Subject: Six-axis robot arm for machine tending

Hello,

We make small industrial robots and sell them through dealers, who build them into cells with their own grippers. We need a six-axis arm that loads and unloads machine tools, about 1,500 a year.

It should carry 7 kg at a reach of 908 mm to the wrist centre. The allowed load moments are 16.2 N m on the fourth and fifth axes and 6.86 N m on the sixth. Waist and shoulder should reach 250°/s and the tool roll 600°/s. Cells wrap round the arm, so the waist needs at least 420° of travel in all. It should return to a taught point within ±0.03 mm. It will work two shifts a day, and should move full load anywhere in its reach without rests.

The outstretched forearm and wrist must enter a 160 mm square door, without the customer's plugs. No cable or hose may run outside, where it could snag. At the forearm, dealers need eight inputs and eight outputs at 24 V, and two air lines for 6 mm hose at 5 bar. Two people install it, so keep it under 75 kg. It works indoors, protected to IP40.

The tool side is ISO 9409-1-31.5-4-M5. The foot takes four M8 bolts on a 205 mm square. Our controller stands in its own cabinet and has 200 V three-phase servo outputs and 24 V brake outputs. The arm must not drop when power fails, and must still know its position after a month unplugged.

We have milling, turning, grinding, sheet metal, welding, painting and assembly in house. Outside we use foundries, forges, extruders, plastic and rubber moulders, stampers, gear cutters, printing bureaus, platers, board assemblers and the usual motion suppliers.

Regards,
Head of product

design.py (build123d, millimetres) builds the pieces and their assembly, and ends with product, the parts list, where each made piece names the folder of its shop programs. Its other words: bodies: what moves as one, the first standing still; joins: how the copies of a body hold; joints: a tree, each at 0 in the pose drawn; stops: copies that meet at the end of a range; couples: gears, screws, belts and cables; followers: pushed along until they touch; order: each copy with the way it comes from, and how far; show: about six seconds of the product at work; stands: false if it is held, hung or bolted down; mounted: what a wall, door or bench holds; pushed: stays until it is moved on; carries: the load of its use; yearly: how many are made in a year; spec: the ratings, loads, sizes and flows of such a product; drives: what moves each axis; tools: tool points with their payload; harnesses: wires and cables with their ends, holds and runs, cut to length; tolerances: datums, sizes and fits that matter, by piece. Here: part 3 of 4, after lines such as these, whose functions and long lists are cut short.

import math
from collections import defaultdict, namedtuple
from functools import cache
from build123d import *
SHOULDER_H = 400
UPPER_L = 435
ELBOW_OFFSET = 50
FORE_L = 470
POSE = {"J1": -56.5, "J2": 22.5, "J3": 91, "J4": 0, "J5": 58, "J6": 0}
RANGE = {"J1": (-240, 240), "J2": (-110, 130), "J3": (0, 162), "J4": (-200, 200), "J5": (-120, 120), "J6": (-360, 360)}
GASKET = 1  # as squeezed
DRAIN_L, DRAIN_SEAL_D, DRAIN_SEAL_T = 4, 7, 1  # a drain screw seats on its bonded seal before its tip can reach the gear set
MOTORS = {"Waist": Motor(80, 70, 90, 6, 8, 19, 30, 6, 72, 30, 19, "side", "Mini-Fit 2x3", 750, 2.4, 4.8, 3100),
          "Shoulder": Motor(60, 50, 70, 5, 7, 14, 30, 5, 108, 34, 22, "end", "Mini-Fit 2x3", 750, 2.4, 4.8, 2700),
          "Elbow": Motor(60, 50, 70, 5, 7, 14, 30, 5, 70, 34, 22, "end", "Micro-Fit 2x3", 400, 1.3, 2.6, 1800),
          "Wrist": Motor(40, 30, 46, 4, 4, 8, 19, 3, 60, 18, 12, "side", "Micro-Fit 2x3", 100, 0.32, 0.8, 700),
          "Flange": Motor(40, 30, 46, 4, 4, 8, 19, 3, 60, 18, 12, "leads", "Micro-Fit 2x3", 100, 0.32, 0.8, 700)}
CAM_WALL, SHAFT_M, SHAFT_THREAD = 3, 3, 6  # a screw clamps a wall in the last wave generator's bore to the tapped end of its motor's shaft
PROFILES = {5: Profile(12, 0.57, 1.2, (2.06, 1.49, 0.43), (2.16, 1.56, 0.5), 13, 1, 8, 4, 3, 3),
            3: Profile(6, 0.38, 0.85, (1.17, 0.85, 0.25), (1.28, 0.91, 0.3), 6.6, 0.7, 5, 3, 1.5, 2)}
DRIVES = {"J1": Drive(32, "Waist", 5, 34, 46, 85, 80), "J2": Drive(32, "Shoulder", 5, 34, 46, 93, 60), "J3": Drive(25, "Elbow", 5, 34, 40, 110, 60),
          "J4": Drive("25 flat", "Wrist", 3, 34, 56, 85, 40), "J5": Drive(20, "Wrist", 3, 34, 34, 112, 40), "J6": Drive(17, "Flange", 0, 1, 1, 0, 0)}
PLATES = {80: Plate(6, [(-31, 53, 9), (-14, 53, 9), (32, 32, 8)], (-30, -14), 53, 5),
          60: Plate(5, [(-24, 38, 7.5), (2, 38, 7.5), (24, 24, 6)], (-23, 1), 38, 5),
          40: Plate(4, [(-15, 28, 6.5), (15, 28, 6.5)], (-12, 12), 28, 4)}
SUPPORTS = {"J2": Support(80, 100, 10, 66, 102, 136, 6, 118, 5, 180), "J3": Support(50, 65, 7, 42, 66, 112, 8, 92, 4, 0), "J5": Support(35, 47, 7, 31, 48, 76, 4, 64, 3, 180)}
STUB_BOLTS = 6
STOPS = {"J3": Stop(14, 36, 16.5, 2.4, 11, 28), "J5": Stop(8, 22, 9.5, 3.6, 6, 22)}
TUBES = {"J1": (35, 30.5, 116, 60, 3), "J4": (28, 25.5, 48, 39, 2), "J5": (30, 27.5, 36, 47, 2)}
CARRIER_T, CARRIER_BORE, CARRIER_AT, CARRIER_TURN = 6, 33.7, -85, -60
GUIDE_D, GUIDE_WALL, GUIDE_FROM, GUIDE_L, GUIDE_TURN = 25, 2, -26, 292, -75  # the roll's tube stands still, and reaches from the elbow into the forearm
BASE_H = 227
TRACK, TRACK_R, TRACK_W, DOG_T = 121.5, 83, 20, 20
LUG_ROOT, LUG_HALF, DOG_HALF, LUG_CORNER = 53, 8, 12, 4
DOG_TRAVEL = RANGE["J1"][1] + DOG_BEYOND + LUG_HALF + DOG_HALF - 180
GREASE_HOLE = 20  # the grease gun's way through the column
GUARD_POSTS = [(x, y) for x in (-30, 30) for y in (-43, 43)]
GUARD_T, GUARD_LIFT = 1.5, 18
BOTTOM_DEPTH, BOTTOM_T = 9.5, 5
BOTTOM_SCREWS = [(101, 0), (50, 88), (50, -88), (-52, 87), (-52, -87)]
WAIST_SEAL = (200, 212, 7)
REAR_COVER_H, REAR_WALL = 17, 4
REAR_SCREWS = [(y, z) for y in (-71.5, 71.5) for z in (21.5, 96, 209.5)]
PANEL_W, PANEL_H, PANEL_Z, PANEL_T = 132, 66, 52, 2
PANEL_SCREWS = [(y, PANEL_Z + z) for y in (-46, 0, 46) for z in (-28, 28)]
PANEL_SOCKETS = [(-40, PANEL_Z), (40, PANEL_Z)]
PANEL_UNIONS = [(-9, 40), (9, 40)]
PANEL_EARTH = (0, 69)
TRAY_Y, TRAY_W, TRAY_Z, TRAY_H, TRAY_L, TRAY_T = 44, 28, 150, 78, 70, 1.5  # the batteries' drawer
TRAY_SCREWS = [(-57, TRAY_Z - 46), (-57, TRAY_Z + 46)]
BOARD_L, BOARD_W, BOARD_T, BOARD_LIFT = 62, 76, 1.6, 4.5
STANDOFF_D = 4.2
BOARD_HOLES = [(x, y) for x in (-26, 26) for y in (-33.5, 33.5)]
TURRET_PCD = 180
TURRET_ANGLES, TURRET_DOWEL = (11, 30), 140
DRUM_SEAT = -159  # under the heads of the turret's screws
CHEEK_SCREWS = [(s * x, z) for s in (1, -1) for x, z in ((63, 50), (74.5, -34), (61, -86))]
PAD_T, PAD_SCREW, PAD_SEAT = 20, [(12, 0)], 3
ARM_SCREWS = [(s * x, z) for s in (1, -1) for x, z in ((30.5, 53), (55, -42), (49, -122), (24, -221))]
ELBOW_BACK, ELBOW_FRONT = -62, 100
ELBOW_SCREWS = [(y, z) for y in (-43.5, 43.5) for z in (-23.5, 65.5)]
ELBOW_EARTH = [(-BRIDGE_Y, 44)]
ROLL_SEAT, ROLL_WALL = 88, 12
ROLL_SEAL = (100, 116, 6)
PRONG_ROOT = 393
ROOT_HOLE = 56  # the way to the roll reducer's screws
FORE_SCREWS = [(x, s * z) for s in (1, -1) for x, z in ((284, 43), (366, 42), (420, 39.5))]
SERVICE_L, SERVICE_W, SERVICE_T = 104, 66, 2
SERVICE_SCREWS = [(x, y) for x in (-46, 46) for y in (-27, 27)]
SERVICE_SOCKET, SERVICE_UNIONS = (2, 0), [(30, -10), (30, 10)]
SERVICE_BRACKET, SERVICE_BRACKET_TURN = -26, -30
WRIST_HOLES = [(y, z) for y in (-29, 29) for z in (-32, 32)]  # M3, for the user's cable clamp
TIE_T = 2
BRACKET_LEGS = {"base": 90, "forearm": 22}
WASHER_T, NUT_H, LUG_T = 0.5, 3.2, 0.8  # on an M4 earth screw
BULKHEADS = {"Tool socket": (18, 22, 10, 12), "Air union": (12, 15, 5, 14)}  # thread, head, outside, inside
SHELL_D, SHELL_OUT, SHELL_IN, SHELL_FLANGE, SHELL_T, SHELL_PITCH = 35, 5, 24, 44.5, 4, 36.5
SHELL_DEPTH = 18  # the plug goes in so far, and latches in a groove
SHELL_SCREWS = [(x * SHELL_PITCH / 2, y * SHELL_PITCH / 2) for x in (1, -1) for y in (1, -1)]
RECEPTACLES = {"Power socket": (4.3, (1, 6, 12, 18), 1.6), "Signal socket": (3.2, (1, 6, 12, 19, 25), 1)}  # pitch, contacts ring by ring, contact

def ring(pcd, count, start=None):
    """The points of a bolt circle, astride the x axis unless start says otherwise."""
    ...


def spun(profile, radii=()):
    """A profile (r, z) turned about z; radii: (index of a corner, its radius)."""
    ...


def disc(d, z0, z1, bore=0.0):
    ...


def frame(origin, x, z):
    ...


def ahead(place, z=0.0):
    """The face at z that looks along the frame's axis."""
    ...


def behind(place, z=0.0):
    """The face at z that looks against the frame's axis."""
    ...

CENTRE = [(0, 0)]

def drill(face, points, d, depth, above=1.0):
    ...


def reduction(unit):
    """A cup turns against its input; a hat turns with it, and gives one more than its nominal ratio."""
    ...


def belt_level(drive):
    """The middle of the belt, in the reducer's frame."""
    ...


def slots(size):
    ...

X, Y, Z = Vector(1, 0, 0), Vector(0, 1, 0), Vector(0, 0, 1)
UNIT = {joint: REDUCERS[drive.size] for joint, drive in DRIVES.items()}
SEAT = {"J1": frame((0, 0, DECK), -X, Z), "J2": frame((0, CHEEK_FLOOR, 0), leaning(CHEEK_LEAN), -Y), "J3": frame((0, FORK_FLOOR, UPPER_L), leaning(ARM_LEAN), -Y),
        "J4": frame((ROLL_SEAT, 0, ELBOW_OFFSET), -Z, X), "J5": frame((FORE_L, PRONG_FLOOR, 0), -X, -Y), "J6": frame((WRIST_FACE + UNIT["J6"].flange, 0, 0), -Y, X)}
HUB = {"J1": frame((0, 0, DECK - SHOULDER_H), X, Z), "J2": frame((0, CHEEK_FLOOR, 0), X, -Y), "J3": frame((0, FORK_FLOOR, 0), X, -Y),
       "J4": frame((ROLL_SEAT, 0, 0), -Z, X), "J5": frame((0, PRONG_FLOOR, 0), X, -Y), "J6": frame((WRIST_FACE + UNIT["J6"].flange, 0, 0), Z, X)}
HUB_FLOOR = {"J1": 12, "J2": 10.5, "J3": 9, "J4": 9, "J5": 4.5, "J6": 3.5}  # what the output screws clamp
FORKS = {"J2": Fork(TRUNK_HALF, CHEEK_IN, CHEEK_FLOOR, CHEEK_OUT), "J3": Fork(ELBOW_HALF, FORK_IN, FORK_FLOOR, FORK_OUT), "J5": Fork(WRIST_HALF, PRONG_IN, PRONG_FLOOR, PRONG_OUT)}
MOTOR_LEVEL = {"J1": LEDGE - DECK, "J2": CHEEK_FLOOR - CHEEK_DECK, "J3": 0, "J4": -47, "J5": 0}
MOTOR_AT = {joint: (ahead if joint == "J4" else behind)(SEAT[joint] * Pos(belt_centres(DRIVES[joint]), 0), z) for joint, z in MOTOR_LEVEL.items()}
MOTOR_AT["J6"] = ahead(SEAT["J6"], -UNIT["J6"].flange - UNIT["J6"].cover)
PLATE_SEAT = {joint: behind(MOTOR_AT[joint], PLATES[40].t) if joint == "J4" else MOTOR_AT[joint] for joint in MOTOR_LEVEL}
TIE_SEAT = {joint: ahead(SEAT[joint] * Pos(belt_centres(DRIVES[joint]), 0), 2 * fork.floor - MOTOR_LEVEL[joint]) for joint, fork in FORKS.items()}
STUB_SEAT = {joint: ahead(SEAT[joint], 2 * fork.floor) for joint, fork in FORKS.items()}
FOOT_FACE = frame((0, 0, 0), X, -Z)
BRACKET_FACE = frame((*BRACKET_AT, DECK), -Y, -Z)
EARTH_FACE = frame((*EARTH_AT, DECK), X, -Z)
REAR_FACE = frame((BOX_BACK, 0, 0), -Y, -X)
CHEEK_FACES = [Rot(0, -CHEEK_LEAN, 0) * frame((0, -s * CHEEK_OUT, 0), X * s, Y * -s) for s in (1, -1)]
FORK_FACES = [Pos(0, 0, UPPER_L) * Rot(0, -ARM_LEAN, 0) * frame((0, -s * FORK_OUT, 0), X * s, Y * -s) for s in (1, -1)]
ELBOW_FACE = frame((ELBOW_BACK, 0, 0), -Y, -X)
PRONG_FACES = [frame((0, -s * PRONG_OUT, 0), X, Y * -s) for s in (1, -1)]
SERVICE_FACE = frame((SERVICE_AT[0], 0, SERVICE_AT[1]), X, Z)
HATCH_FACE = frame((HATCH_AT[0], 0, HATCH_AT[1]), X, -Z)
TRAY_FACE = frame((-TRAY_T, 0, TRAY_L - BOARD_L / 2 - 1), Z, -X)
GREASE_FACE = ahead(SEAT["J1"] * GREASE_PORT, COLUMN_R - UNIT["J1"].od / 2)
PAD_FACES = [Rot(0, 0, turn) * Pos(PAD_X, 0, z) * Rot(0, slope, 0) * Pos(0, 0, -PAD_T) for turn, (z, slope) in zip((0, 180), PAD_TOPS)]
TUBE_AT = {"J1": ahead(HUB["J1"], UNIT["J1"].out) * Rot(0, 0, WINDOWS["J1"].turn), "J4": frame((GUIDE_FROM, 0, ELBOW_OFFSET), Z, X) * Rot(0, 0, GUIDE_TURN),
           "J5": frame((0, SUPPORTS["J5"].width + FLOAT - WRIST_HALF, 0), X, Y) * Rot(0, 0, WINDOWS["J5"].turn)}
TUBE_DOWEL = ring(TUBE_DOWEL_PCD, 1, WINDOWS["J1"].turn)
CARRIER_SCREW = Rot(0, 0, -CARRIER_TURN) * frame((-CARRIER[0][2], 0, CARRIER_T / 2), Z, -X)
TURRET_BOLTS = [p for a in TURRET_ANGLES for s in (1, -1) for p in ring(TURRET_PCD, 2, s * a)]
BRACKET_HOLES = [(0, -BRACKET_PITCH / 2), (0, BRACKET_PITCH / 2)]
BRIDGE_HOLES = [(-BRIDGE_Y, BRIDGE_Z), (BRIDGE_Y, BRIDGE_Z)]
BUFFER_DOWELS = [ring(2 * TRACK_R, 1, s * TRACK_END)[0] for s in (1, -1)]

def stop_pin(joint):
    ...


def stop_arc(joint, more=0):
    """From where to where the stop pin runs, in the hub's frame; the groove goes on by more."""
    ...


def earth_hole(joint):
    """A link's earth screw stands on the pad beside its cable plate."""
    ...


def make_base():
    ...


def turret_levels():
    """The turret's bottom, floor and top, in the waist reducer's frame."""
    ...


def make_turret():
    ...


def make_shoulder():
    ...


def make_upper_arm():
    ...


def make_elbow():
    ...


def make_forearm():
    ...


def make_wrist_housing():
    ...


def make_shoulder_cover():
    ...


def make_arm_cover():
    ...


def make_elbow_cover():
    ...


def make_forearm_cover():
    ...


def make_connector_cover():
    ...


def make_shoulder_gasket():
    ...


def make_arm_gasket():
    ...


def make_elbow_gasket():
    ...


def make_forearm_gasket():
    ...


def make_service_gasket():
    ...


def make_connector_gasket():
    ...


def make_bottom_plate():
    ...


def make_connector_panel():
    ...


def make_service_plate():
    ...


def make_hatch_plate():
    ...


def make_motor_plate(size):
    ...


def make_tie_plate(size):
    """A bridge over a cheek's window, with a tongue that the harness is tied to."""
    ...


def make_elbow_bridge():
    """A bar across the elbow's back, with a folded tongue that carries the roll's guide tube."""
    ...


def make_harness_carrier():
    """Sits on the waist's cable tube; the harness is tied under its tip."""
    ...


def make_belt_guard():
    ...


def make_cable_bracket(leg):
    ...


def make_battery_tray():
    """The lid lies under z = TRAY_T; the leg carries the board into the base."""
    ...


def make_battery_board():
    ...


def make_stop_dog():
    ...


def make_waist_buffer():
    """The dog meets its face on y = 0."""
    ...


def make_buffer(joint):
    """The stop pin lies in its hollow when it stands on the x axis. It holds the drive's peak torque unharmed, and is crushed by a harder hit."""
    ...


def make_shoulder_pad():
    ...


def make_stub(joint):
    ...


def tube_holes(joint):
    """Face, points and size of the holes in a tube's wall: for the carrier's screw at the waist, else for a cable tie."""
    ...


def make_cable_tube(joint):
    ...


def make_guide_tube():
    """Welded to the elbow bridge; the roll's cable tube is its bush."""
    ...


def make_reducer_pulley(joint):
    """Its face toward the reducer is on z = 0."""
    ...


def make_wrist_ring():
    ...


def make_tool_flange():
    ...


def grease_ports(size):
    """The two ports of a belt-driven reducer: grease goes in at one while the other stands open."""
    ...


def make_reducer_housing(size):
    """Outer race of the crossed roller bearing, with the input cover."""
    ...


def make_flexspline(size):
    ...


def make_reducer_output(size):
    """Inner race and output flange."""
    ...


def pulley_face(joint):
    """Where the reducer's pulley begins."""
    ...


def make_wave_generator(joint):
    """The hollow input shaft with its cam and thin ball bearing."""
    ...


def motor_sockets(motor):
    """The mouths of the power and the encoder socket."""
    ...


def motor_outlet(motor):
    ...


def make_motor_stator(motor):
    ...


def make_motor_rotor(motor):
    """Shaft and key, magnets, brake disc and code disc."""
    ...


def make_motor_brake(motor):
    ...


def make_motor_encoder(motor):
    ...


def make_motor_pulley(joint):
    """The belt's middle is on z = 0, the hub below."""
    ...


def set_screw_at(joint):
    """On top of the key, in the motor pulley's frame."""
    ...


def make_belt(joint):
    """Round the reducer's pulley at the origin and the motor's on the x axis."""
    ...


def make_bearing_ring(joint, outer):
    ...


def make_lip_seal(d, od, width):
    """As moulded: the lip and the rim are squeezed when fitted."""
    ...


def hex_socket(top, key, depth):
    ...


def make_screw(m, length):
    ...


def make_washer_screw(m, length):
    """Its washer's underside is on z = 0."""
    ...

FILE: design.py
def make_set_screw(m):
    with BuildPart() as screw:
        add(disc(m, -m - 1, 0))
        hex_socket(0, m / 2, m / 2)
    return screw.part


def make_pin(d, length):
    r, c = d / 2, d / 10
    return spun([(0, 0), (r - c, 0), (r, c), (r, length - c), (r - c, length), (0, length)])


def hexagon(flats, z0, z1):
    with BuildPart() as body:
        with BuildSketch(Plane.XY.offset(z0)):
            RegularPolygon(flats / 2, 6, major_radius=False)
        extrude(amount=z1 - z0)
    return body.part


def make_grease_nipple():
    with BuildPart() as nipple:
        add(spun([(0, -3), (2, -3), (2, 3.5), (3, 5), (2, 7.5), (0, 7.5)]))
        add(hexagon(6, 0, 2))
    return nipple.part


def make_drain_screw():
    """Its seal's underside is on z = 0."""
    with BuildPart() as screw:
        add(Pos(0, 0, DRAIN_SEAL_T) * make_screw(4, DRAIN_L))
        add(disc(DRAIN_SEAL_D, 0, DRAIN_SEAL_T))
    return screw.part


def make_root_plug():
    r = ROOT_HOLE / 2
    return spun([(r - 3, -8), (r, -8), (r + 1, -6.1), (r, -6.1), (r, 0), (r + 3, 0), (r + 2, 1.5), (0, 1.5), (0, -1), (r - 3, -1)])


def make_grease_plug():
    r = GREASE_HOLE / 2 + 0.2
    return spun([(r - 3, -8), (r - 1, -8), (r, -6), (r, 0), (r + 2, 0), (r + 1, 1.5), (0, 1.5), (0, -1), (r - 3, -1)])


def make_spacer():
    return disc(8, 0, GUARD_LIFT, 4.3)


def make_earth_lock_washer():
    return disc(8, 0, WASHER_T, 4.3)


def make_standoff():
    return disc(STANDOFF_D, 0, TRAY_T + BOARD_LIFT, 3)


def tool_pins():
    return [p for pcd, count in ((6, 6), (11.5, 12)) for p in ring(pcd, count)]


def make_bulkhead(name):
    """A socket or an air union that goes through a panel; the panel's outside is z = 0."""
    d, head, outside, inside = BULKHEADS[name]
    with BuildPart() as body:
        add(disc(d, -inside, outside))
        add(disc(head, 0, 2.5))
        if name == "Air union":
            drill(Pos(0, 0, outside), CENTRE, 6, outside + inside)
        else:
            drill(Pos(0, 0, outside), CENTRE, d - 4, outside + 2)
            drill(Pos(0, 0, -2), tool_pins(), 1.2, 3)
    return body.part

def make_receptacle(name):
    """Its flange lies behind the panel, whose inside is z = 0; the plug latches inside the barrel."""
    pitch, rings, contact = RECEPTACLES[name]
    with BuildPart() as body:
        with BuildSketch():
            RectangleRounded(SHELL_FLANGE, SHELL_FLANGE, 4)
        extrude(amount=-SHELL_T)
        add(disc(SHELL_D, -SHELL_IN, SHELL_OUT))
        drill(Pos(0, 0, SHELL_OUT), CENTRE, SHELL_D - 4, SHELL_DEPTH)
        add(disc(SHELL_D - 2, -SHELL_T, -1), mode=Mode.SUBTRACT)
        drill(Pos(0, 0, SHELL_OUT - SHELL_DEPTH), [p for k, count in enumerate(rings) for p in ring(2 * k * pitch, count)], contact, 6)
        drill(Pos(), SHELL_SCREWS, 3, SHELL_T)
    return body.part


def make_nut(d, flats, height):
    with BuildPart() as nut:
        add(hexagon(flats, 0, height))
        Hole(d / 2)
    return nut.part


# ================================================================ where each copy goes, in the order of assembly
LINK = {"base": Location()}
LINK["shoulder"] = Rot(0, 0, POSE["J1"]) * Pos(0, 0, SHOULDER_H)
LINK["upper arm"] = LINK["shoulder"] * Rot(0, POSE["J2"], 0)
LINK["elbow"] = LINK["upper arm"] * Pos(0, 0, UPPER_L) * Rot(0, POSE["J3"] - 90, 0)
LINK["forearm"] = LINK["elbow"] * Pos(0, 0, ELBOW_OFFSET) * Rot(POSE["J4"], 0, 0)
LINK["wrist"] = LINK["forearm"] * Pos(FORE_L, 0, 0) * Rot(0, POSE["J5"], 0)
LINK["flange"] = LINK["wrist"] * Rot(POSE["J6"], 0, 0)
BETWEEN = dict(zip(DRIVES, zip(LINK, list(LINK)[1:])))
MOTOR_TURN = {"J1": -90, "J2": 0, "J3": 0, "J4": 180, "J5": 90, "J6": 0}  # which way the sockets look
PLACES, BODIES, ORDER, SCREWS = defaultdict(list), {body: [] for body in LINK}, [], set()
JOINTS, COUPLES, JOINS, NAMED, EARTHS = [], [], [], defaultdict(dict), {}


def point(place, *at):
    return [round(v, 4) for v in (place * Pos(*at or (0, 0, 0))).position]


def way(place, along=Z):
    return [round(v, 6) for v in (place * Pos(along)).position - place.position]


def put(piece, body, place):
    """Places one more copy, and gives its name."""
    PLACES[piece].append(place)
    BODIES.setdefault(body, []).append(f"{piece}-{len(PLACES[piece])}")
    return BODIES[body][-1]


def step(names, face, travel, steps=ORDER):
    """They come in against this face."""
    steps.append({"put": names if isinstance(names, list) else [names], "from": way(face), "travel": travel})
    return names


def fit(piece, body, place, travel, steps=ORDER):
    return step(put(piece, body, place), place, travel, steps)


def screw_down(body, face, points, m, length, steps=ORDER, depth=5):
    SCREWS.add((m, length))
    return step([put(f"Screw M{m}x{length}", body, face * Pos(*p)) for p in points], face, length + depth, steps)


def washer_screws(body, face, points, m, length, travel):
    step([put(f"Washer screw M{m}x{length}", body, face * Pos(*p)) for p in points], face, travel)


def earth_screw(body, face):
    """The wire leaves its lug along the face's x."""
    fit("Earth lock washer", body, face, 10)
    EARTHS[body] = fit("Earth screw", body, ahead(face, WASHER_T), 15), face


def group(name, first):
    """Starts a sub-assembly on the bench."""
    ORDER.append({"group": name, "steps": [{"put": first}]})
    return ORDER[-1]["steps"]


def hinge(name, on, moves, place, **more):
    JOINTS.append({"name": name, "type": "hinge", "on": on, "moves": moves, "at": point(place), "axis": way(place), **more})


def build_link(joint, link, place):
    """The link that a joint turns. Its dowel is pressed in on the bench and slides into the reducer's output, so that no bearing takes the press."""
    moving, unit = BETWEEN[joint][1], UNIT[joint]
    steps = group(link.lower(), [put(link, moving, place)])
    foot = ahead(LINK[moving] * HUB[joint], unit.out - unit.out_m - 1) * Pos(*ring(unit.out_pcd, 1)[0])
    JOINS.append([step(put(f"Dowel {unit.out_m}", moving, foot), behind(foot), 30, steps), f"{link}-1", "press"])
    return steps


def build_reducer(joint):
    """The reducer and, where a belt drives it, its pulley, grease nipple and drain screw."""
    (fixed, moving), unit, size, named = BETWEEN[joint], UNIT[joint], DRIVES[joint].size, NAMED[joint]
    seat, hub, fast = LINK[fixed] * SEAT[joint], LINK[moving] * HUB[joint], f"{joint} input"
    sense = -1 if joint in FORKS else 1
    hinge(joint, fixed, moving, behind(seat) if sense < 0 else seat, range=[a - POSE[joint] for a in RANGE[joint]])
    hinge(fast, fixed, fast, behind(seat) if sense < 0 else seat)
    cup = "cup" in unit.form
    named.update(spline=put(f"Flexspline {size}", moving if cup else fixed, seat), output=put(f"Reducer output {size}", moving, hub), cam=put(f"Wave generator {size}", fast, seat))
    COUPLES.append({"follows": fast, "drive": joint, "ratio": reduction(unit), "between": [named["cam"], named["output"]], "unit": True})
    steps = group(f"{joint} reducer", [put(f"Reducer housing {size}", fixed, seat), named["spline"], named["output"], named["cam"]])
    if unit.hub_bolts:
        face, spec = behind(seat, pulley_face(joint)), PROFILES[DRIVES[joint].pitch]
        named["pulley"] = fit(f"Reducer pulley {size}", fast, face, 20, steps)
        screw_down(fast, ahead(face, spec.seat + spec.web), ring(unit.hub_pcd, unit.hub_bolts), 3, 8, steps)
        inlet, drain = grease_ports(size)[::-1 if joint == "J1" else 1]
        fit("Grease nipple", fixed, seat * inlet, 20, steps)
        if size == 32:  # the other port is shut
            fit("Set screw M4", fixed, ahead(seat * drain, 1), 20, steps)
        else:
            fit("Drain screw", fixed, seat * drain, 20, steps)
    return steps


def in_mesh(drive):
    """Under a belt with an odd number of teeth, the motor stands half a tooth further on."""
    return Rot(0, 0, drive.belt_teeth % 2 * 180 / drive.motor_teeth)


def motor_copies(joint, rotor_body):
    body, kind, named = BETWEEN[joint][0], DRIVES[joint].motor, NAMED[joint]
    named["motor"] = LINK[body] * MOTOR_AT[joint] * Rot(0, 0, MOTOR_TURN[joint])
    named.update({part: put(f"{kind} motor {part}", body, named["motor"]) for part in ("stator", "brake", "encoder")})
    named["rotor"] = put(f"{kind} motor rotor", rotor_body, LINK[body] * MOTOR_AT[joint] * in_mesh(DRIVES[joint]))
    return [named[part] for part in ("stator", "brake", "encoder", "rotor")]


def build_belt_drive(joint, entry=None):
    """The motor on its plate with its pulley; then into the link, and the belt over both pulleys."""
    body, drive, named, rotor = BETWEEN[joint][0], DRIVES[joint], NAMED[joint], f"{joint} rotor"
    motor, spec, teeth = MOTORS[drive.motor], PLATES[drive.plate], PROFILES[drive.pitch]
    at, seat, belt = LINK[body] * MOTOR_AT[joint], LINK[body] * PLATE_SEAT[joint], ahead(LINK[body] * SEAT[joint], belt_level(drive))
    wheel = ahead(at, abs(belt_level(drive) - MOTOR_LEVEL[joint])) * in_mesh(drive)
    hinge(rotor, body, rotor, at)
    steps = group(f"{joint} motor", motor_copies(joint, rotor))
    fit(f"Motor plate {drive.plate}", body, at, 40, steps)
    screw_down(body, behind(at, -motor.flange), ring(motor.pcd, 4), motor.m, motor.flange + spec.t, steps)
    pulley = fit(f"Motor pulley {motor.shaft}", rotor, wheel, 40, steps)
    fit(f"Set screw M{teeth.set_screw}", rotor, ahead(wheel * set_screw_at(joint), teeth.set_screw + 1), 40, steps)
    hang_belt = {"put": [put(f"{joint} belt", body, belt)], "in_place": "threaded"}
    step(f"@{joint} motor", entry or seat, 220)
    screw_down(body, ahead(seat, spec.t), slots(drive.plate), spec.m, 4 * spec.m - 4)
    # The roll motor's pulley faces a wall: its belt is hung on at the bench, and slides onto the reducer's pulley, which has no flange.
    (steps if joint == "J4" else ORDER).append(hang_belt)
    COUPLES.append({"follows": rotor, "drive": f"{joint} input", "between": [pulley, named["pulley"]], "belt": f"{joint} belt-1"})


def bolt_output(joint):
    unit, moving = UNIT[joint], BETWEEN[joint][1]
    face, points = ahead(LINK[moving] * HUB[joint], unit.out + HUB_FLOOR[joint]), ring(unit.out_pcd, unit.out_bolts)
    length = {5: 20, 4: 16, 3: 10}[unit.out_m] if joint != "J6" else 8
    if joint in ("J1", "J6"):  # on iron and steel
        screw_down(moving, face, points, unit.out_m, length, depth=160)
    else:
        washer_screws(moving, face, points, unit.out_m, length, length + 160)


def bolt_reducer(joint, face):
    unit = UNIT[joint]
    step(f"@{joint} reducer", face, 160)
    screw_down(BETWEEN[joint][0], face, ring(unit.pcd, unit.bolts), unit.m, {5: 35, 4: 20, 3: 12}[unit.m])


def build_fork(joint, link, entry):
    """The link into its fork; reducer side first, then the stub, the motor and the cable plate."""
    (fixed, moving), fork, s, size = BETWEEN[joint], FORKS[joint], SUPPORTS[joint], DRIVES[joint].plate
    race, flange = ahead(LINK[moving] * HUB[joint], fork.floor + fork.hub - s.width), LINK[fixed] * STUB_SEAT[joint]
    steps = build_link(joint, link, LINK[moving])
    if joint in STOPS:
        far, (start, end) = ahead(race, s.width), stop_arc(joint)
        places = ahead(far, -STOPS[joint].seat) * Rot(0, 0, end), behind(far * Rot(0, 0, start))
        JOINS.extend([block, f"{link}-1", "press"] for block in step([put(f"{joint} buffer", moving, place) for place in places], far, 20, steps))
    step(f"@{link.lower()}", LINK[fixed] * entry, 260)
    build_reducer(joint)
    bolt_reducer(joint, behind(LINK[fixed] * SEAT[joint], -UNIT[joint].flange))
    bolt_output(joint)
    if joint in TUBES:
        JOINS.append([step(put(f"{joint} cable tube", moving, LINK[moving] * TUBE_AT[joint]), flange, 50), f"{link}-1", "glue"])
    stub = put(f"{joint} stub", fixed, flange)
    steps = group(f"{joint} support", [stub])
    outer, inner = step([put(f"{joint} bearing outer ring", moving, race), put(f"{joint} bearing inner ring", fixed, race)], behind(race), 30, steps)
    JOINS.extend([[inner, stub, "press"], [outer, f"{link}-1", "glue"]])
    if joint in STOPS:
        JOINS.append([fit(f"{joint} stop pin", fixed, ahead(flange, s.t - STOPS[joint].length) * Pos(*stop_pin(joint)[0]), 40, steps), stub, "press"])
    step(f"@{joint} support", flange, 80)
    screw_down(fixed, ahead(flange, s.t), ring(s.pcd, STUB_BOLTS), s.m, s.t + 2 * s.m)
    build_belt_drive(joint)
    NAMED[joint]["tie"] = fit(f"Tie plate {size}", fixed, LINK[fixed] * TIE_SEAT[joint], 40)
    screw_down(fixed, ahead(LINK[fixed] * TIE_SEAT[joint], TIE_T), slots(size)[:2], PLATES[size].m, 4 * PLATES[size].m - 8)
    earth_screw(fixed, LINK[fixed] * TIE_SEAT[joint] * Pos(*earth_hole(joint)[0]) * Rot(0, 0, -30 if joint == "J5" else -90))


def fit_bulkheads(name, body, face, points, t, steps):
    step([put(name, body, face * Pos(*p)) for p in points], face, 30, steps)
    step([put(f"Panel nut M{BULKHEADS[name][0]}", body, behind(face * Pos(*p), -t)) for p in points], behind(face), 20, steps)


def close(name, body, face, screws, m):
    fit(f"{name} gasket", body, LINK[body] * face, 60)
    fit(f"{name} cover", body, ahead(LINK[body] * face, GASKET), 60)
    screw_down(body, ahead(LINK[body] * face, GASKET + 2 + m / 2), screws, m, 2 * m + 4)


# the waist
ORDER.append({"put": [put("Base", "base", LINK["base"])]})
build_reducer("J1")
bolt_reducer("J1", behind(SEAT["J1"], -UNIT["J1"].flange))
build_belt_drive("J1", REAR_FACE)
fit("Cable bracket", "base", BRACKET_FACE, 120)
screw_down("base", ahead(BRACKET_FACE, TIE_T), BRACKET_HOLES, 4, 12)
earth_screw("base", EARTH_FACE * Rot(0, 0, 210))
GUARD_FACE = behind(SEAT["J1"], -UNIT["J1"].flange - UNIT["J1"].cover)
step([put("Spacer", "base", GUARD_FACE * Pos(*p)) for p in GUARD_POSTS], GUARD_FACE, 80)
step(put("Belt guard", "base", ahead(GUARD_FACE, GUARD_LIFT)), REAR_FACE, 200)
screw_down("base", ahead(GUARD_FACE, GUARD_LIFT + GUARD_T), GUARD_POSTS, 4, 25)
for at, place in zip(BUFFER_DOWELS, (Pos(0, 0, TRACK), behind(Pos(), TRACK + DOG_T))):
    peg = fit("Dowel 6", "base", Pos(*at, TRACK - 6), 120)
    rubber = step(put("Waist buffer", "base", place * Rot(0, 0, DOG_TRAVEL + DOG_HALF)), Pos(), 120)
    JOINS.extend([[peg, "Base-1", "press"], [rubber, peg, "press"]])
fit("Stop dog", "dog", Pos(0, 0, TRACK), 120)
hinge("dog", "base", "dog", Pos(0, 0, TRACK), range=[-DOG_TRAVEL, DOG_TRAVEL])
JOINS.append([fit("Waist seal", "base", Pos(0, 0, BASE_H - WAIST_SEAL[2]), 20), "Base-1", "press"])
TURRET = LINK["shoulder"] * HUB["J1"]
WAIST_CARRIER = ahead(LINK["shoulder"] * TUBE_AT["J1"], CARRIER_AT) * Rot(0, 0, CARRIER_TURN)
fit("J1 cable tube", "shoulder", LINK["shoulder"] * TUBE_AT["J1"], 230)
TURRET_STEPS = build_link("J1", "Turret", TURRET)
JOINS.append([step(put("Dowel 3", "shoulder", ahead(TURRET, UNIT["J1"].out + 0.3) * Pos(*TUBE_DOWEL[0])), behind(TURRET), 30, TURRET_STEPS), "Turret-1", "press"])
JOINS.append([fit("Dowel 6", "shoulder", ahead(TURRET, turret_levels()[2] - 7) * Pos(*ring(TURRET_PCD, 1, TURRET_DOWEL)[0]), 20, TURRET_STEPS), "Turret-1", "press"])
step("@turret", TURRET, 130)
bolt_output("J1")
step(put("Harness carrier", "shoulder", WAIST_CARRIER), FOOT_FACE, 60)
screw_down("shoulder", WAIST_CARRIER * CARRIER_SCREW, CENTRE, 3, 10)
fit("Shoulder", "shoulder", LINK["shoulder"], 30)
screw_down("shoulder", ahead(LINK["shoulder"], DRUM_SEAT), TURRET_BOLTS, 6, 20)
for place in PAD_FACES:
    fit("Shoulder pad", "shoulder", LINK["shoulder"] * place, 40)
    washer_screws("shoulder", ahead(LINK["shoulder"] * place, PAD_SEAT), PAD_SCREW, 4, 10, 30)
# upper arm and elbow
build_fork("J2", "Upper arm", Rot(0, POSE["J2"], 0))
build_fork("J3", "Elbow", Pos())
# the forearm
build_reducer("J4")
bolt_reducer("J4", LINK["elbow"] * SEAT["J4"])
build_belt_drive("J4")
earth_screw("elbow", LINK["elbow"] * ELBOW_FACE * Pos(*ELBOW_EARTH[0]))
JOINS.append([fit("Roll seal", "elbow", ahead(LINK["elbow"] * SEAT["J4"], ELBOW_FRONT - ROLL_SEAT - ROLL_SEAL[2]), 20), "Elbow-1", "press"])
fit("J4 cable tube", "forearm", ahead(LINK["forearm"] * HUB["J4"], UNIT["J4"].out), 70)
build_link("J4", "Forearm", LINK["forearm"])
step("@forearm", LINK["forearm"] * HUB["J4"], 30)
bolt_output("J4")
GUIDE_STEPS = group("roll guide", [put("Elbow bridge", "elbow", behind(LINK["elbow"] * ELBOW_FACE * Rot(0, 0, 90), TIE_T))])
JOINS.append([fit("J4 guide tube", "elbow", LINK["elbow"] * TUBE_AT["J4"], 30, GUIDE_STEPS), "Elbow bridge-1", "weld"])
step("@roll guide", LINK["elbow"] * ELBOW_FACE, GUIDE_L + 50)
screw_down("elbow", ahead(LINK["elbow"] * ELBOW_FACE, TIE_T), BRIDGE_HOLES, 4, 8)
JOINS.append([fit("Root plug", "forearm", LINK["forearm"] * frame((PRONG_ROOT + 0.7, 0, 0), Y, X), 140), "Forearm-1", "snap"])
# the wrist
build_fork("J5", "Wrist housing", Rot(0, 90, 0))
WRIST_STEPS, WRIST_SEAT, WRIST_MOTOR = build_reducer("J6"), LINK["wrist"] * SEAT["J6"], LINK["wrist"] * MOTOR_AT["J6"]
step(motor_copies("J6", "J6 input"), behind(WRIST_MOTOR), 40, WRIST_STEPS)
screw_down("wrist", behind(WRIST_MOTOR, -MOTORS["Flange"].flange), ring(MOTORS["Flange"].pcd, 4), 4, 10, WRIST_STEPS)
screw_down("J6 input", ahead(WRIST_MOTOR, MOTORS["Flange"].reach + CAM_WALL), CENTRE, SHAFT_M, 8, WRIST_STEPS, depth=15)
step("@J6 reducer", WRIST_SEAT, 130)
fit("Wrist ring", "wrist", ahead(WRIST_SEAT, -UNIT["J6"].flange), 30)
screw_down("wrist", ahead(WRIST_SEAT, 3.5), ring(UNIT["J6"].pcd, UNIT["J6"].bolts), 3, 20)
screw_down("wrist", ahead(WRIST_SEAT, -UNIT["J6"].flange), WRIST_HOLES, 3, 6)
build_link("J6", "Tool flange", LINK["flange"] * HUB["J6"])
step("@tool flange", LINK["flange"] * HUB["J6"], 20)
bolt_output("J6")
# panels
SERVICE = LINK["forearm"] * SERVICE_FACE
fit("Service gasket", "forearm", ahead(SERVICE, -GASKET), 20)
SERVICE_STEPS = group("service plate", [put("Service plate", "forearm", SERVICE)])
fit_bulkheads("Tool socket", "forearm", ahead(SERVICE, SERVICE_T), [SERVICE_SOCKET], SERVICE_T, SERVICE_STEPS)
fit_bulkheads("Air union", "forearm", ahead(SERVICE, SERVICE_T), SERVICE_UNIONS, SERVICE_T, SERVICE_STEPS)
FORE_BRACKET = behind(SERVICE * Pos(SERVICE_BRACKET, 0) * Rot(0, 0, SERVICE_BRACKET_TURN))
fit("Forearm bracket", "forearm", FORE_BRACKET, 30, SERVICE_STEPS)
screw_down("forearm", behind(FORE_BRACKET, -SERVICE_T), BRACKET_HOLES, 4, 10, SERVICE_STEPS)
step([put("Nut M4", "forearm", FORE_BRACKET * Pos(*p, TIE_T)) for p in BRACKET_HOLES], FORE_BRACKET, 10, SERVICE_STEPS)
step("@service plate", SERVICE, 70)
screw_down("forearm", ahead(SERVICE, SERVICE_T), SERVICE_SCREWS, 3, 8)
close("Connector", "base", REAR_FACE, REAR_SCREWS, 4)
PANEL = ahead(REAR_FACE, GASKET + REAR_COVER_H)
PANEL_STEPS = group("connector panel", [put("Connector panel", "base", PANEL)])
for socket, at in zip(("Power socket", "Signal socket"), PANEL_SOCKETS):
    step(put(socket, "base", PANEL * Pos(*at)), behind(PANEL), 30, PANEL_STEPS)
    screw_down("base", PANEL * Pos(*at, PANEL_T), SHELL_SCREWS, 3, 6, PANEL_STEPS)
fit_bulkheads("Air union", "base", ahead(PANEL, PANEL_T), PANEL_UNIONS, PANEL_T, PANEL_STEPS)
PANEL_STUD, STUD_FOOT = fit("Earth screw", "base", PANEL * Pos(*PANEL_EARTH, PANEL_T), 15, PANEL_STEPS), behind(PANEL * Pos(*PANEL_EARTH))
for piece, level in (("Earth lock washer", 0), ("Nut M4", WASHER_T), ("Nut M4", WASHER_T + NUT_H + LUG_T)):
    fit(piece, "base", ahead(STUD_FOOT, level), 15, PANEL_STEPS)
step("@connector panel", PANEL, 40)
screw_down("base", ahead(PANEL, PANEL_T), PANEL_SCREWS, 3, 6)
TRAY = behind(PANEL * Pos(-TRAY_Y, TRAY_Z), TRAY_T)
TRAY_STEPS = group("battery tray", [put("Battery tray", "base", TRAY)])
STANDOFFS = step([put("Standoff", "base", TRAY * TRAY_FACE * Pos(*p, -TRAY_T)) for p in BOARD_HOLES], behind(TRAY * TRAY_FACE), 15, TRAY_STEPS)
JOINS.extend([standoff, "Battery tray-1", "press"] for standoff in STANDOFFS)
BOARD = ahead(TRAY * TRAY_FACE, BOARD_LIFT)
fit("Battery board", "base", BOARD, 30, TRAY_STEPS)
screw_down("base", ahead(BOARD, BOARD_T), BOARD_HOLES, 3, 6, TRAY_STEPS)
step("@battery tray", PANEL, 90)
screw_down("base", ahead(PANEL, TRAY_T), TRAY_SCREWS, 3, 6)
# covers, once the harness is in
for pair in zip(CHEEK_FACES, FORK_FACES, PRONG_FACES):
    close("Shoulder", "shoulder", pair[0], CHEEK_SCREWS, 4)
    close("Arm", "upper arm", pair[1], ARM_SCREWS, 4)
    close("Forearm", "forearm", pair[2], FORE_SCREWS, 3)
close("Elbow", "elbow", ELBOW_FACE, ELBOW_SCREWS, 4)
fit("Service gasket", "forearm", ahead(LINK["forearm"] * HATCH_FACE, -GASKET), 20)
fit("Hatch plate", "forearm", LINK["forearm"] * HATCH_FACE, 20)
screw_down("forearm", ahead(LINK["forearm"] * HATCH_FACE, SERVICE_T), SERVICE_SCREWS, 3, 8)
fit("Bottom plate", "base", ahead(FOOT_FACE, -BOTTOM_DEPTH), 20)
screw_down("base", ahead(FOOT_FACE, BOTTOM_T - BOTTOM_DEPTH), BOTTOM_SCREWS, 4, 12)
JOINS.append([fit("Grease plug", "base", GREASE_FACE, 20), "Base-1", "press"])


# ================================================================ wiring
# The controller stands in a cabinet of its own; its stop button drops the drives' contactor and the brakes' supply.
# Through the power socket, which carries nothing else:
#   200 V three-phase, one servo amplifier an axis: U, V, W and PE to each motor; 4.8 A at J1 and J2, 2.6 A at J3, 0.8 A at J4 to J6
#   PE to the panel and the base, and a bonding wire from earth screw to earth screw along the links
# Through the signal socket:
#   24 V, one brake output an axis: two wires to each motor's plug, 0.4 A
#   5 V, 0.1 A an axis, and one RS-485 input an axis: a cable of three pairs to each encoder, its screen's drain on a pin at both ends
#   24 V tool signals, 0.1 A each: eight inputs and eight outputs, with their supply, to the socket on the forearm
# From the battery board and back to it: 3.6 V, 0.4 mA, on the third pair to all six encoders, which count turns with the sockets unplugged.
# Air at 5 bar: two 6 mm hoses from the base to the forearm.
# Every wire that shares the bundle with the phases is insulated for 600 V.
MOTOR_WIRE = {4.8: 18, 2.6: 22, 0.8: 24}
PHASES = (("U", "red"), ("V", "white"), ("W", "black"))
ENCODER_CORES = (("+5V", "red", 0.1), ("0V", "black", 0.1), ("D+", "green", 0.02), ("D-", "yellow", 0.02), ("SCREEN", "grey", 0), ("BAT+", "orange", 0.001), ("BAT-", "brown", 0.001))
TOOL_NETS = ["+24V", "0V", *[f"{kind}{k}" for kind in ("IN", "OUT") for k in range(1, 9)]]
ENDS, HOLDS, WIRES, CABLES = {"battery": {"board": "Battery board-1", "ref": "J1"}}, {}, [], []


def flex(gauge, colour):
    return f"AWG{gauge} PTFE 600 V flex {colour}"


def tie(copy, place, at, along, **more):
    return {"tie": copy, "at": point(place, *at), "along": way(place, along.normalized()), **more}


def tool_wires(start, first, end):
    return [[net, f"{start}.{n + first}", f"{end}.{n + 1}", flex(28, "blue") if n > 1 else flex(24, "brown"), 0.1 if n > 1 else 1] for n, net in enumerate(TOOL_NETS)]


def motor_wires(joint, starts, end):
    """Three phases, earth and the brake's pair."""
    amps = MOTORS[DRIVES[joint].motor].amps
    leads = [*[(f"{joint} {phase}", flex(MOTOR_WIRE[amps], colour), amps) for phase, colour in PHASES], ("PE", EARTH_WIRE, 0), *[(f"{joint} BRAKE{sign}", flex(26, "yellow"), 0.4) for sign in "+-"]]
    return [[net, start, f"{end}.{n + 1}", size, load] for n, (start, (net, size, load)) in enumerate(zip(starts, leads))]


def encoder_cable(joint, start, first, end, last=1, mm2=0.08, d=3.3):
    """first and last: the pins at which its cores begin at the two ends."""
    return {"kind": f"7x{mm2} screened robot cable", "d": d, "from": start, "to": end,
            "cores": [[f"{joint} {net}", str(first + n), str(last + n), colour, amps] for n, (net, colour, amps) in enumerate(ENCODER_CORES)]}


def inline(name, plug, at, along, other):
    """A plug pair in the forearm, so that the arm harness comes out of the roll joint; gives the other harness's half."""
    place = {"by": plug, "at": point(LINK["forearm"], *at), "row": way(LINK["forearm"], Z if along.Y else Y), "body": "forearm"}
    ENDS[name] = {**place, "out": way(LINK["forearm"], -along), "mates": f"{other}.{name}"}
    return {name: {**place, "out": way(LINK["forearm"], along), "mates": f"Arm harness.{name}"}}


def led(body, *points):
    return [point(LINK[body], *p) for p in points]


def wound(place, *stations):
    """Points every 45 degrees along a winding about the frame's z, through stations of (angle, radius, z)."""
    points = []
    for start, end in zip(stations, stations[1:]):
        count = round(abs(end[0] - start[0]) / 45)
        for k in range(count):
            angle, r, z = (a + (b - a) * k / count for a, b in zip(start, end))
            points.append(point(place * Rot(0, 0, angle), r, 0, z))
    return points[1:]


def sleeved(*via):
    """The lengths that move lie greased in a sleeve."""
    return {"via": list(via), "cover": "sleeve"}


EARTH_WIRE = flex(18, "green-yellow")
for end, name, amps, mm2 in (("power", "Power socket", 13, 1.5), ("signal", "Signal socket", 3, 0.5)):
    back = behind(PLACES[name][0], -SHELL_IN)
    ENDS[end] = {"on": "Connector panel-1", "drawn": f"{name}-1", "by": f"push-pull {sum(RECEPTACLES[name][1])}", "at": point(back), "out": way(back), "amps": amps, "mm2": mm2}
for k, place in enumerate(PLACES["Air union"]):
    ENDS[f"air{k + 1}"] = {"on": f"Air union-{k + 1}", "by": "fitting", "at": point(place, 0, 0, -BULKHEADS["Air union"][3]), "out": way(behind(place))}
for body, (screw, face) in EARTHS.items():
    ENDS[f"{body} earth"] = {"on": screw, "by": "ring M4", "at": point(face), "out": way(face, X), "row": way(face)}
ENDS["stud"] = {"on": PANEL_STUD, "by": "ring M4", "at": point(STUD_FOOT, 0, 0, WASHER_T + NUT_H), "out": [0, 0, -1], "row": way(STUD_FOOT)}
ENDS["split"] = {"by": "strip", "at": [-104, -36, 28], "along": [0.6, -0.8, 0]}  # the encoder cables' jackets end here, and the battery pairs turn off
for k, (joint, drive) in enumerate(DRIVES.items()):
    motor, named = MOTORS[drive.motor], NAMED[joint]
    for end, mouth, plug in zip((f"m{k + 1}", f"e{k + 1}"), motor_sockets(motor), (motor.plug, "JST GH 7")) if motor.sockets != "leads" else ():
        mouth = named["motor"] * mouth
        ENDS[end] = {"on": named["stator" if motor.sockets == "side" else "encoder"], "by": plug, "at": point(mouth), "out": way(mouth), "row": way(mouth, X)}
    WIRES += motor_wires(joint, [*[f"power.{4 * k + n}" for n in (1, 2, 3, 4)], *[f"signal.{2 * k + n}" for n in (31, 32)]], f"m{k + 1}")
    sources = [*[("", f"signal.{5 * k + n + 1}") for n in range(5)], ("BAT>", f"battery.{k + 7}"), ("GND>", f"battery.{k + 1}")]
    WIRES += [[f"{rail}{joint} {net}", pin, f"split.{7 * k + n + 1}", flex(28, colour), amps] for n, ((rail, pin), (net, colour, amps)) in enumerate(zip(sources, ENCODER_CORES))]
    CABLES.append(encoder_cable(joint, "split", 7 * k + 1, f"e{k + 1}"))
WIRES += tool_wires("signal", 43, "link")
BONDED = ["power.27", *[f"{body} earth.1" for body in ("shoulder", "upper arm", "elbow", "forearm")]]
WIRES += [["PE", start, end, EARTH_WIRE] for start, end in (("power.25", "stud.1"), ("power.26", "base earth.1"), *zip(BONDED, BONDED[1:]))]
CABLES += [{"kind": "PU hose 6x4", "d": 6, "from": f"air{k + 2}", "to": f"air{k}"} for k in (1, 2)]

HOLDS.update(panel={"at": [-72, -58, 28], "along": [0.87, -0.5, 0]},
             base=tie("Cable bracket-1", BRACKET_FACE, (-1.5, 0, BRACKET_LEGS["base"] - 3), -Y),
             carrier=tie("Harness carrier-1", WAIST_CARRIER, (50, 0, -9), Y),
             shoulder=tie(NAMED["J2"]["tie"], LINK["shoulder"] * TIE_SEAT["J2"], (-50, 0, 11.5), -X),
             arm=tie(NAMED["J3"]["tie"], LINK["upper arm"] * TIE_SEAT["J3"], (-56, 0, 11), -X),
             elbow=tie("Elbow bridge-1", LINK["elbow"] * ELBOW_FACE, (0, ELBOW_OFFSET - 4, -9), -Z),
             guide=tie("J4 guide tube-1", LINK["elbow"] * TUBE_AT["J4"] * tube_holes("J4")[0], (0, 0, 7.5), Vector(0.15, -1, 0.25)),
             forearm=tie("Forearm bracket-1", FORE_BRACKET, (0.5, 0, BRACKET_LEGS["forearm"] - 3), -Y, after="@service plate"))
TOOL_BACK, OUTLET, SLANT = behind(PLACES["Tool socket"][0], -BULKHEADS["Tool socket"][3]), NAMED["J6"]["motor"] * motor_outlet(MOTORS["Flange"]), (X - 2 * Y).normalized()
OUTLET_LEADS = [(x, y) for y in (-0.8, 0.8) for x in (-3.6, -2, -0.4)] + [(x + 2.4, y) for x, y in ring(1.6, 7)]  # six wires, and the encoder cable beside them
TOOL_ENDS = {"tool": {"on": "Tool socket-1", "by": "solder", "at": point(TOOL_BACK), "out": way(TOOL_BACK), "pins": {str(k + 1): point(TOOL_BACK, *p, 0) for k, p in enumerate(tool_pins())}},
             **inline("link", "DF11 2x9", (300, 12, -30), X, "Tool lead")}
WRIST_ENDS = {"motor": {"on": NAMED["J6"]["stator"], "by": "lead", "at": point(OUTLET), "out": way(OUTLET), "pins": {str(k + 1): point(OUTLET, *p, 0) for k, p in enumerate(OUTLET_LEADS)}},
              **inline("m6", MOTORS["Flange"].plug, (288, -26, -9), SLANT, "Wrist lead"), **inline("e6", "DF11 2x4", (288, -26, 4), SLANT, "Wrist lead")}
WRIST_HOLDS = {"prong": tie(NAMED["J5"]["tie"], LINK["forearm"] * TIE_SEAT["J5"], (28, 0, 5.3), -X), "wrist": tie("J5 cable tube-1", LINK["wrist"] * TUBE_AT["J5"] * tube_holes("J5")[0], (0, 0, 3), Vector(-0.08, -1, 0.12))}
# The runs to the connector panel lie in loops under the belt guard: the panel, or the cover with it, comes 100 mm off the base.
RUNS = [{"via": ["power", 225, [-116, 48, 49], [-100, 60, 44], [-106, 62, 26], [-126, 40, 25], [-126, -12, 26], [-108, -50, 27], "panel"], "cover": "ties"},
        ["signal", 175, [-122, -30, 48], [-112, 0, 49], [-110, 26, 44], [-122, 28, 28], [-116, -6, 24], "split"], ["split", 40, "panel"],
        ["air3", 262, [-124, 10, 42], [-105, 30, 44], [-124, 52, 30], [-146, 30, 24], [-146, -26, 24], [-116, -50, 26], "panel"],
        ["air4", 245, [-124, -8, 42], [-105, 12, 40], [-124, 34, 31], [-146, 12, 30], [-144, -24, 30], [-116, -46, 31], "panel"],
        ["m1", 178, [-116, -62, 132], [-120, -62, 90], [-108, -60, 48], "panel"],
        ["e1", 202, [-124, -62, 146], [-128, -62, 95], [-114, -60, 46], "panel"],
        {"via": ["battery", 240, [-120, 58, 90], [-108, 64, 52], [-112, 44, 30], [-120, -6, 30], "split"], "cover": "braid"},  # long enough to draw the tray out
        ["stud", 215, [-148, 0, 52], [-128, 10, 46], [-118, 28, 36], [-130, 24, 23], [-134, -14, 22], [-114, -50, 24], "panel"],
        ["base earth", 135, [-66, -60, 92], [-92, -56, 56], "panel"],
        ["panel", 77, "base"],
        sleeved("base", 925, *wound(LINK["base"], (-90, 80, 22), (135, 77, 19), (270, 54, 19), (495, 59, 21), (810 + POSE["J1"], 50, 35)), "carrier"),
        sleeved("carrier", 420, *led("shoulder", (-20, 44, -365), (-25, 24, -365), (-12, 8, -364), (0, -4, -340), (0, -3, -260), (0, -16, -212), (4, -54, -175), (9, -84, -148), (9, -114, -122)), "shoulder"),
        ["shoulder", 135, *led("shoulder", (16, -124, -66), (26, -124, -84), (22, -112, -124), (18, -86, -131)), "m2"],
        ["shoulder", 170, *led("shoulder", (-6, -119, -58), (-30, -119, -72), (-26, -118, -105), (-8, -104, -131)), "e2"],

        ["shoulder", 100, *led("shoulder", (18, -117, -66), (32, -117, -84), (25, -116, -118)), "shoulder earth"],
        sleeved("shoulder", 495, *led("shoulder", (3, -120, -42), (0, -92, -6)), *led("upper arm", (0, -50, 0), (-8, -16, 45), (-18, -22, 130), (-36, -52, 205), (-42, -80, 250)), "arm"),
        ["arm", 120, *led("upper arm", (-15, -95, 326), (-8, -95, 306), (-20, -88, 266), (-30, -68, 255)), "m3"],
        ["arm", 160, *led("upper arm", (-34, -92, 338), (-60, -92, 328), (-62, -94, 292), (-52, -82, 264)), "e3"],
        ["arm", 120, *led("upper arm", (-11, -89, 330), (2, -89, 306), (-18, -88, 266)), "upper arm earth"],
        sleeved("arm", 370, *led("upper arm", (-14, -100, 372), (-4, -98, 412)), *led("elbow", (0, -66, 0), (-18, -40, -4), (-54, -38, -6), (-86, -30, 10), (-97, -14, 32), (-80, 0, 49)), "elbow"),
        ["elbow", 75, *led("elbow", (-34, 14, 44), (-14, 20, 34)), "m4"], ["elbow", 60, *led("elbow", (-32, -6, 38)), "e4"],
        ["elbow", 60, "elbow earth"],
        sleeved("elbow", 299, *led("forearm", (60, 0, 0), (147, 0, 0), (173, 7, 0), (185, 15, 5), (197, 17, 12), (209, 13, 17), (219, 3, 20)), "guide"),
        sleeved("guide", 565, *wound(LINK["forearm"] * frame((0, 0, 0), Z, X), (25, 20, 225), (160, 42, 215), (340, 42, 205), (385, 42, 230), (340, 42, 255), (0, 40, 255)), "forearm"),
        ["forearm", 125, *led("forearm", (272, 30, 22), (268, 30, -4), (274, 18, -26)), "link"],
        ["forearm", 130, *led("forearm", (276, 28, 24), (296, 22, 6), (311, 0, 14)), "air1"], ["forearm", 132, *led("forearm", (276, 30, 22), (294, 34, 4), (311, 18, 16)), "air2"],
        ["forearm", 140, *led("forearm", (278, 24, 36), (305, 28, 32), (335, 20, 38)), "m5"], ["forearm", 155, *led("forearm", (280, 24, 32), (312, 22, 34), (338, 4, 42)), "e5"],
        ["forearm", 160, *led("forearm", (272, 18, 30), (280, 10, 14), (286, -10, 12), (300, -30, 14)), "forearm earth"],
        ["forearm", 105, *led("forearm", (272, 26, 22), (274, 14, -4)), "m6"], ["forearm", 100, *led("forearm", (272, 26, 26), (276, 10, 4)), "e6"]]
HARNESSES = [{"name": "Arm harness", "after": "@tool flange", "ends": ENDS, "holds": HOLDS, "runs": RUNS, "wires": WIRES, "cables": CABLES},
             {"name": "Wrist lead", "after": "@J6 reducer", "ends": WRIST_ENDS, "holds": WRIST_HOLDS,
              "runs": [["m6", 46, "prong"], ["e6", 47, "prong"],
                       sleeved("prong", 485, *led("forearm", (410, -56, -14)), *wound(LINK["forearm"] * PRONG_FACES[0] * Pos(FORE_L, 0), (205, 40, 4), (295, 26, 3), (790, 25, 3), (990 - POSE["J5"], 19, 5.5)), "wrist"),
                       ["wrist", 88, *wound(LINK["wrist"] * TUBE_AT["J5"], (90, 18, -28), (45, 19, -30), (-45, 12, -26), (-80, 10, -14), (-45, 5, 2), (0, 20, 7)), "motor"]],
              "wires": motor_wires("J6", [f"m6.{n + 1}" for n in range(6)], "motor"), "cables": [encoder_cable("J6", "e6", 1, "motor", 7, mm2=0.05, d=2.8)]},
             {"name": "Tool lead", "after": "@service plate", "ends": TOOL_ENDS, "runs": [["tool", 135, *led("forearm", (296, 26, 20), (326, 26, -10)), "link"]], "wires": tool_wires("link", 1, "tool")}]


def copies(name, piece):
    return [place * piece for place in PLACES[name]]


if __name__ == "__main__":
    assembly = Compound(children=[
        *copies("Base", make_base()),  # Base
        *copies("Flexspline 32", make_flexspline(32)),  # Flexspline 32
        *copies("Reducer output 32", make_reducer_output(32)),  # Reducer output 32
        *copies("Wave generator 32", make_wave_generator("J1")),  # Wave generator 32
        *copies("Reducer housing 32", make_reducer_housing(32)),  # Reducer housing 32
        *copies("Dowel 5", make_pin(5, 12)),  # Dowel 5
        *copies("Reducer pulley 32", make_reducer_pulley("J1")),  # Reducer pulley 32
        *copies("Grease nipple", make_grease_nipple()),  # Grease nipple
        *copies("Waist motor stator", make_motor_stator(MOTORS["Waist"])),  # Waist motor stator
        *copies("Waist motor brake", make_motor_brake(MOTORS["Waist"])),  # Waist motor brake
        *copies("Waist motor encoder", make_motor_encoder(MOTORS["Waist"])),  # Waist motor encoder
        *copies("Waist motor rotor", make_motor_rotor(MOTORS["Waist"])),  # Waist motor rotor
        *copies("Motor plate 80", make_motor_plate(80)),  # Motor plate 80
        *copies("Motor pulley 19", make_motor_pulley("J1")),  # Motor pulley 19
        *copies("Set screw M4", make_set_screw(4)),  # Set screw M4
        *copies("J1 belt", make_belt("J1")),  # J1 belt
        *copies("Cable bracket", make_cable_bracket(BRACKET_LEGS["base"])),  # Cable bracket
        *copies("Forearm bracket", make_cable_bracket(BRACKET_LEGS["forearm"])),  # Forearm bracket
        *copies("Earth lock washer", make_earth_lock_washer()),  # Earth lock washer
        *copies("Earth screw", make_screw(4, 10)),  # Earth screw
        *copies("Spacer", make_spacer()),  # Spacer
        *copies("Belt guard", make_belt_guard()),  # Belt guard
        *copies("Waist buffer", make_waist_buffer()),  # Waist buffer
        *copies("Stop dog", make_stop_dog()),  # Stop dog
        *copies("Waist seal", make_lip_seal(*WAIST_SEAL)),  # Waist seal
        *copies("J1 cable tube", make_cable_tube("J1")),  # J1 cable tube
        *copies("Harness carrier", make_harness_carrier()),  # Harness carrier
        *copies("Turret", make_turret()),  # Turret
        *copies("Dowel 6", make_pin(6, 14)),  # Dowel 6
        *copies("Shoulder", make_shoulder()),  # Shoulder
        *copies("Shoulder pad", make_shoulder_pad()),  # Shoulder pad
        *copies("Upper arm", make_upper_arm()),  # Upper arm
        *copies("J2 bearing outer ring", make_bearing_ring("J2", True)),  # J2 bearing outer ring
        *copies("J2 bearing inner ring", make_bearing_ring("J2", False)),  # J2 bearing inner ring
        *copies("J2 stub", make_stub("J2")),  # J2 stub
        *copies("Shoulder motor stator", make_motor_stator(MOTORS["Shoulder"])),  # Shoulder motor stator
        *copies("Shoulder motor brake", make_motor_brake(MOTORS["Shoulder"])),  # Shoulder motor brake
        *copies("Shoulder motor encoder", make_motor_encoder(MOTORS["Shoulder"])),  # Shoulder motor encoder
        *copies("Shoulder motor rotor", make_motor_rotor(MOTORS["Shoulder"])),  # Shoulder motor rotor
        *copies("Motor plate 60", make_motor_plate(60)),  # Motor plate 60
        *copies("Motor pulley 14", make_motor_pulley("J2")),  # Motor pulley 14
        *copies("J2 belt", make_belt("J2")),  # J2 belt
        *copies("Tie plate 60", make_tie_plate(60)),  # Tie plate 60
        *copies("Elbow", make_elbow()),  # Elbow
        *copies("J3 bearing outer ring", make_bearing_ring("J3", True)),  # J3 bearing outer ring
        *copies("J3 bearing inner ring", make_bearing_ring("J3", False)),  # J3 bearing inner ring
        *copies("Flexspline 25", make_flexspline(25)),  # Flexspline 25
        *copies("Reducer output 25", make_reducer_output(25)),  # Reducer output 25
        *copies("Wave generator 25", make_wave_generator("J3")),  # Wave generator 25
        *copies("Reducer housing 25", make_reducer_housing(25)),  # Reducer housing 25
        *copies("Dowel 4", make_pin(4, 10)),  # Dowel 4
        *copies("Reducer pulley 25", make_reducer_pulley("J3")),  # Reducer pulley 25
        *copies("Drain screw", make_drain_screw()),  # Drain screw
        *copies("J3 stub", make_stub("J3")),  # J3 stub
        *copies("J3 stop pin", make_pin(STOPS["J3"].pin, STOPS["J3"].length)),  # J3 stop pin
        *copies("J3 buffer", make_buffer("J3")),  # J3 buffer
        *copies("Elbow motor stator", make_motor_stator(MOTORS["Elbow"])),  # Elbow motor stator
        *copies("Elbow motor brake", make_motor_brake(MOTORS["Elbow"])),  # Elbow motor brake
        *copies("Elbow motor encoder", make_motor_encoder(MOTORS["Elbow"])),  # Elbow motor encoder
        *copies("Elbow motor rotor", make_motor_rotor(MOTORS["Elbow"])),  # Elbow motor rotor
        *copies("J3 belt", make_belt("J3")),  # J3 belt
        *copies("Flexspline 25 flat", make_flexspline("25 flat")),  # Flexspline 25 flat
        *copies("Reducer output 25 flat", make_reducer_output("25 flat")),  # Reducer output 25 flat
        *copies("Wave generator 25 flat", make_wave_generator("J4")),  # Wave generator 25 flat
        *copies("Reducer housing 25 flat", make_reducer_housing("25 flat")),  # Reducer housing 25 flat
        *copies("Reducer pulley 25 flat", make_reducer_pulley("J4")),  # Reducer pulley 25 flat
        *copies("Wrist motor stator", make_motor_stator(MOTORS["Wrist"])),  # Wrist motor stator
        *copies("Wrist motor brake", make_motor_brake(MOTORS["Wrist"])),  # Wrist motor brake
        *copies("Wrist motor encoder", make_motor_encoder(MOTORS["Wrist"])),  # Wrist motor encoder
        *copies("Wrist motor rotor", make_motor_rotor(MOTORS["Wrist"])),  # Wrist motor rotor
        *copies("Motor plate 40", make_motor_plate(40)),  # Motor plate 40
        *copies("Motor pulley 8", make_motor_pulley("J4")),  # Motor pulley 8
        *copies("Set screw M3", make_set_screw(3)),  # Set screw M3
        *copies("J4 belt", make_belt("J4")),  # J4 belt
        *copies("Elbow bridge", make_elbow_bridge()),  # Elbow bridge
        *copies("J4 guide tube", make_guide_tube()),  # J4 guide tube
        *copies("Roll seal", make_lip_seal(*ROLL_SEAL)),  # Roll seal
        *copies("J4 cable tube", make_cable_tube("J4")),  # J4 cable tube
        *copies("Forearm", make_forearm()),  # Forearm
        *copies("Root plug", make_root_plug()),  # Root plug
        *copies("Wrist housing", make_wrist_housing()),  # Wrist housing
        *copies("J5 cable tube", make_cable_tube("J5")),  # J5 cable tube
        *copies("J5 bearing outer ring", make_bearing_ring("J5", True)),  # J5 bearing outer ring
        *copies("J5 bearing inner ring", make_bearing_ring("J5", False)),  # J5 bearing inner ring
        *copies("Flexspline 20", make_flexspline(20)),  # Flexspline 20
        *copies("Reducer output 20", make_reducer_output(20)),  # Reducer output 20
        *copies("Wave generator 20", make_wave_generator("J5")),  # Wave generator 20
        *copies("Reducer housing 20", make_reducer_housing(20)),  # Reducer housing 20
        *copies("Dowel 3", make_pin(3, 8)),  # Dowel 3
        *copies("Reducer pulley 20", make_reducer_pulley("J5")),  # Reducer pulley 20
        *copies("J5 stub", make_stub("J5")),  # J5 stub
        *copies("J5 stop pin", make_pin(STOPS["J5"].pin, STOPS["J5"].length)),  # J5 stop pin
        *copies("J5 buffer", make_buffer("J5")),  # J5 buffer
        *copies("J5 belt", make_belt("J5")),  # J5 belt
        *copies("Tie plate 40", make_tie_plate(40)),  # Tie plate 40
        *copies("Flexspline 17", make_flexspline(17)),  # Flexspline 17
        *copies("Reducer output 17", make_reducer_output(17)),  # Reducer output 17
        *copies("Wave generator 17", make_wave_generator("J6")),  # Wave generator 17
        *copies("Reducer housing 17", make_reducer_housing(17)),  # Reducer housing 17
        *copies("Flange motor stator", make_motor_stator(MOTORS["Flange"])),  # Flange motor stator
        *copies("Flange motor brake", make_motor_brake(MOTORS["Flange"])),  # Flange motor brake
        *copies("Flange motor encoder", make_motor_encoder(MOTORS["Flange"])),  # Flange motor encoder
        *copies("Flange motor rotor", make_motor_rotor(MOTORS["Flange"])),  # Flange motor rotor
        *copies("Wrist ring", make_wrist_ring()),  # Wrist ring
        *copies("Tool flange", make_tool_flange()),  # Tool flange
        *copies("Service gasket", make_service_gasket()),  # Service gasket
        *copies("Service plate", make_service_plate()),  # Service plate
        *copies("Tool socket", make_bulkhead("Tool socket")),  # Tool socket
        *copies("Panel nut M18", make_nut(18, 22, 4)),  # Panel nut M18
        *copies("Air union", make_bulkhead("Air union")),  # Air union
        *copies("Panel nut M12", make_nut(12, 14, 4)),  # Panel nut M12
        *copies("Nut M4", make_nut(4, 7, 3.2)),  # Nut M4
        *copies("Connector gasket", make_connector_gasket()),  # Connector gasket
        *copies("Connector cover", make_connector_cover()),  # Connector cover
        *copies("Connector panel", make_connector_panel()),  # Connector panel
        *copies("Power socket", make_receptacle("Power socket")),  # Power socket
        *copies("Signal socket", make_receptacle("Signal socket")),  # Signal socket
        *copies("Battery tray", make_battery_tray()),  # Battery tray
        *copies("Standoff", make_standoff()),  # Standoff
        *copies("Battery board", make_battery_board()),  # Battery board
        *copies("Shoulder gasket", make_shoulder_gasket()),  # Shoulder gasket
        *copies("Shoulder cover", make_shoulder_cover()),  # Shoulder cover
        *copies("Arm gasket", make_arm_gasket()),  # Arm gasket
        *copies("Arm cover", make_arm_cover()),  # Arm cover
        *copies("Forearm gasket", make_forearm_gasket()),  # Forearm gasket
        *copies("Forearm cover", make_forearm_cover()),  # Forearm cover
        *copies("Elbow gasket", make_elbow_gasket()),  # Elbow gasket
        *copies("Elbow cover", make_elbow_cover()),  # Elbow cover
        *copies("Hatch plate", make_hatch_plate()),  # Hatch plate
        *copies("Bottom plate", make_bottom_plate()),  # Bottom plate
        *copies("Grease plug", make_grease_plug()),  # Grease plug
        *copies("Washer screw M3x10", make_washer_screw(3, 10)),  # Washer screw M3x10
        *copies("Washer screw M4x10", make_washer_screw(4, 10)),  # Washer screw M4x10
        *copies("Washer screw M4x16", make_washer_screw(4, 16)),  # Washer screw M4x16
        *copies("Washer screw M5x20", make_washer_screw(5, 20)),  # Washer screw M5x20
        *copies("Screw M3x6", make_screw(3, 6)),  # Screw M3x6
        *copies("Screw M3x8", make_screw(3, 8)),  # Screw M3x8
        *copies("Screw M3x10", make_screw(3, 10)),  # Screw M3x10
        *copies("Screw M3x12", make_screw(3, 12)),  # Screw M3x12
        *copies("Screw M3x20", make_screw(3, 20)),  # Screw M3x20
        *copies("Screw M4x8", make_screw(4, 8)),  # Screw M4x8
        *copies("Screw M4x10", make_screw(4, 10)),  # Screw M4x10
        *copies("Screw M4x12", make_screw(4, 12)),  # Screw M4x12
        *copies("Screw M4x16", make_screw(4, 16)),  # Screw M4x16
        *copies("Screw M4x20", make_screw(4, 20)),  # Screw M4x20
        *copies("Screw M4x25", make_screw(4, 25)),  # Screw M4x25
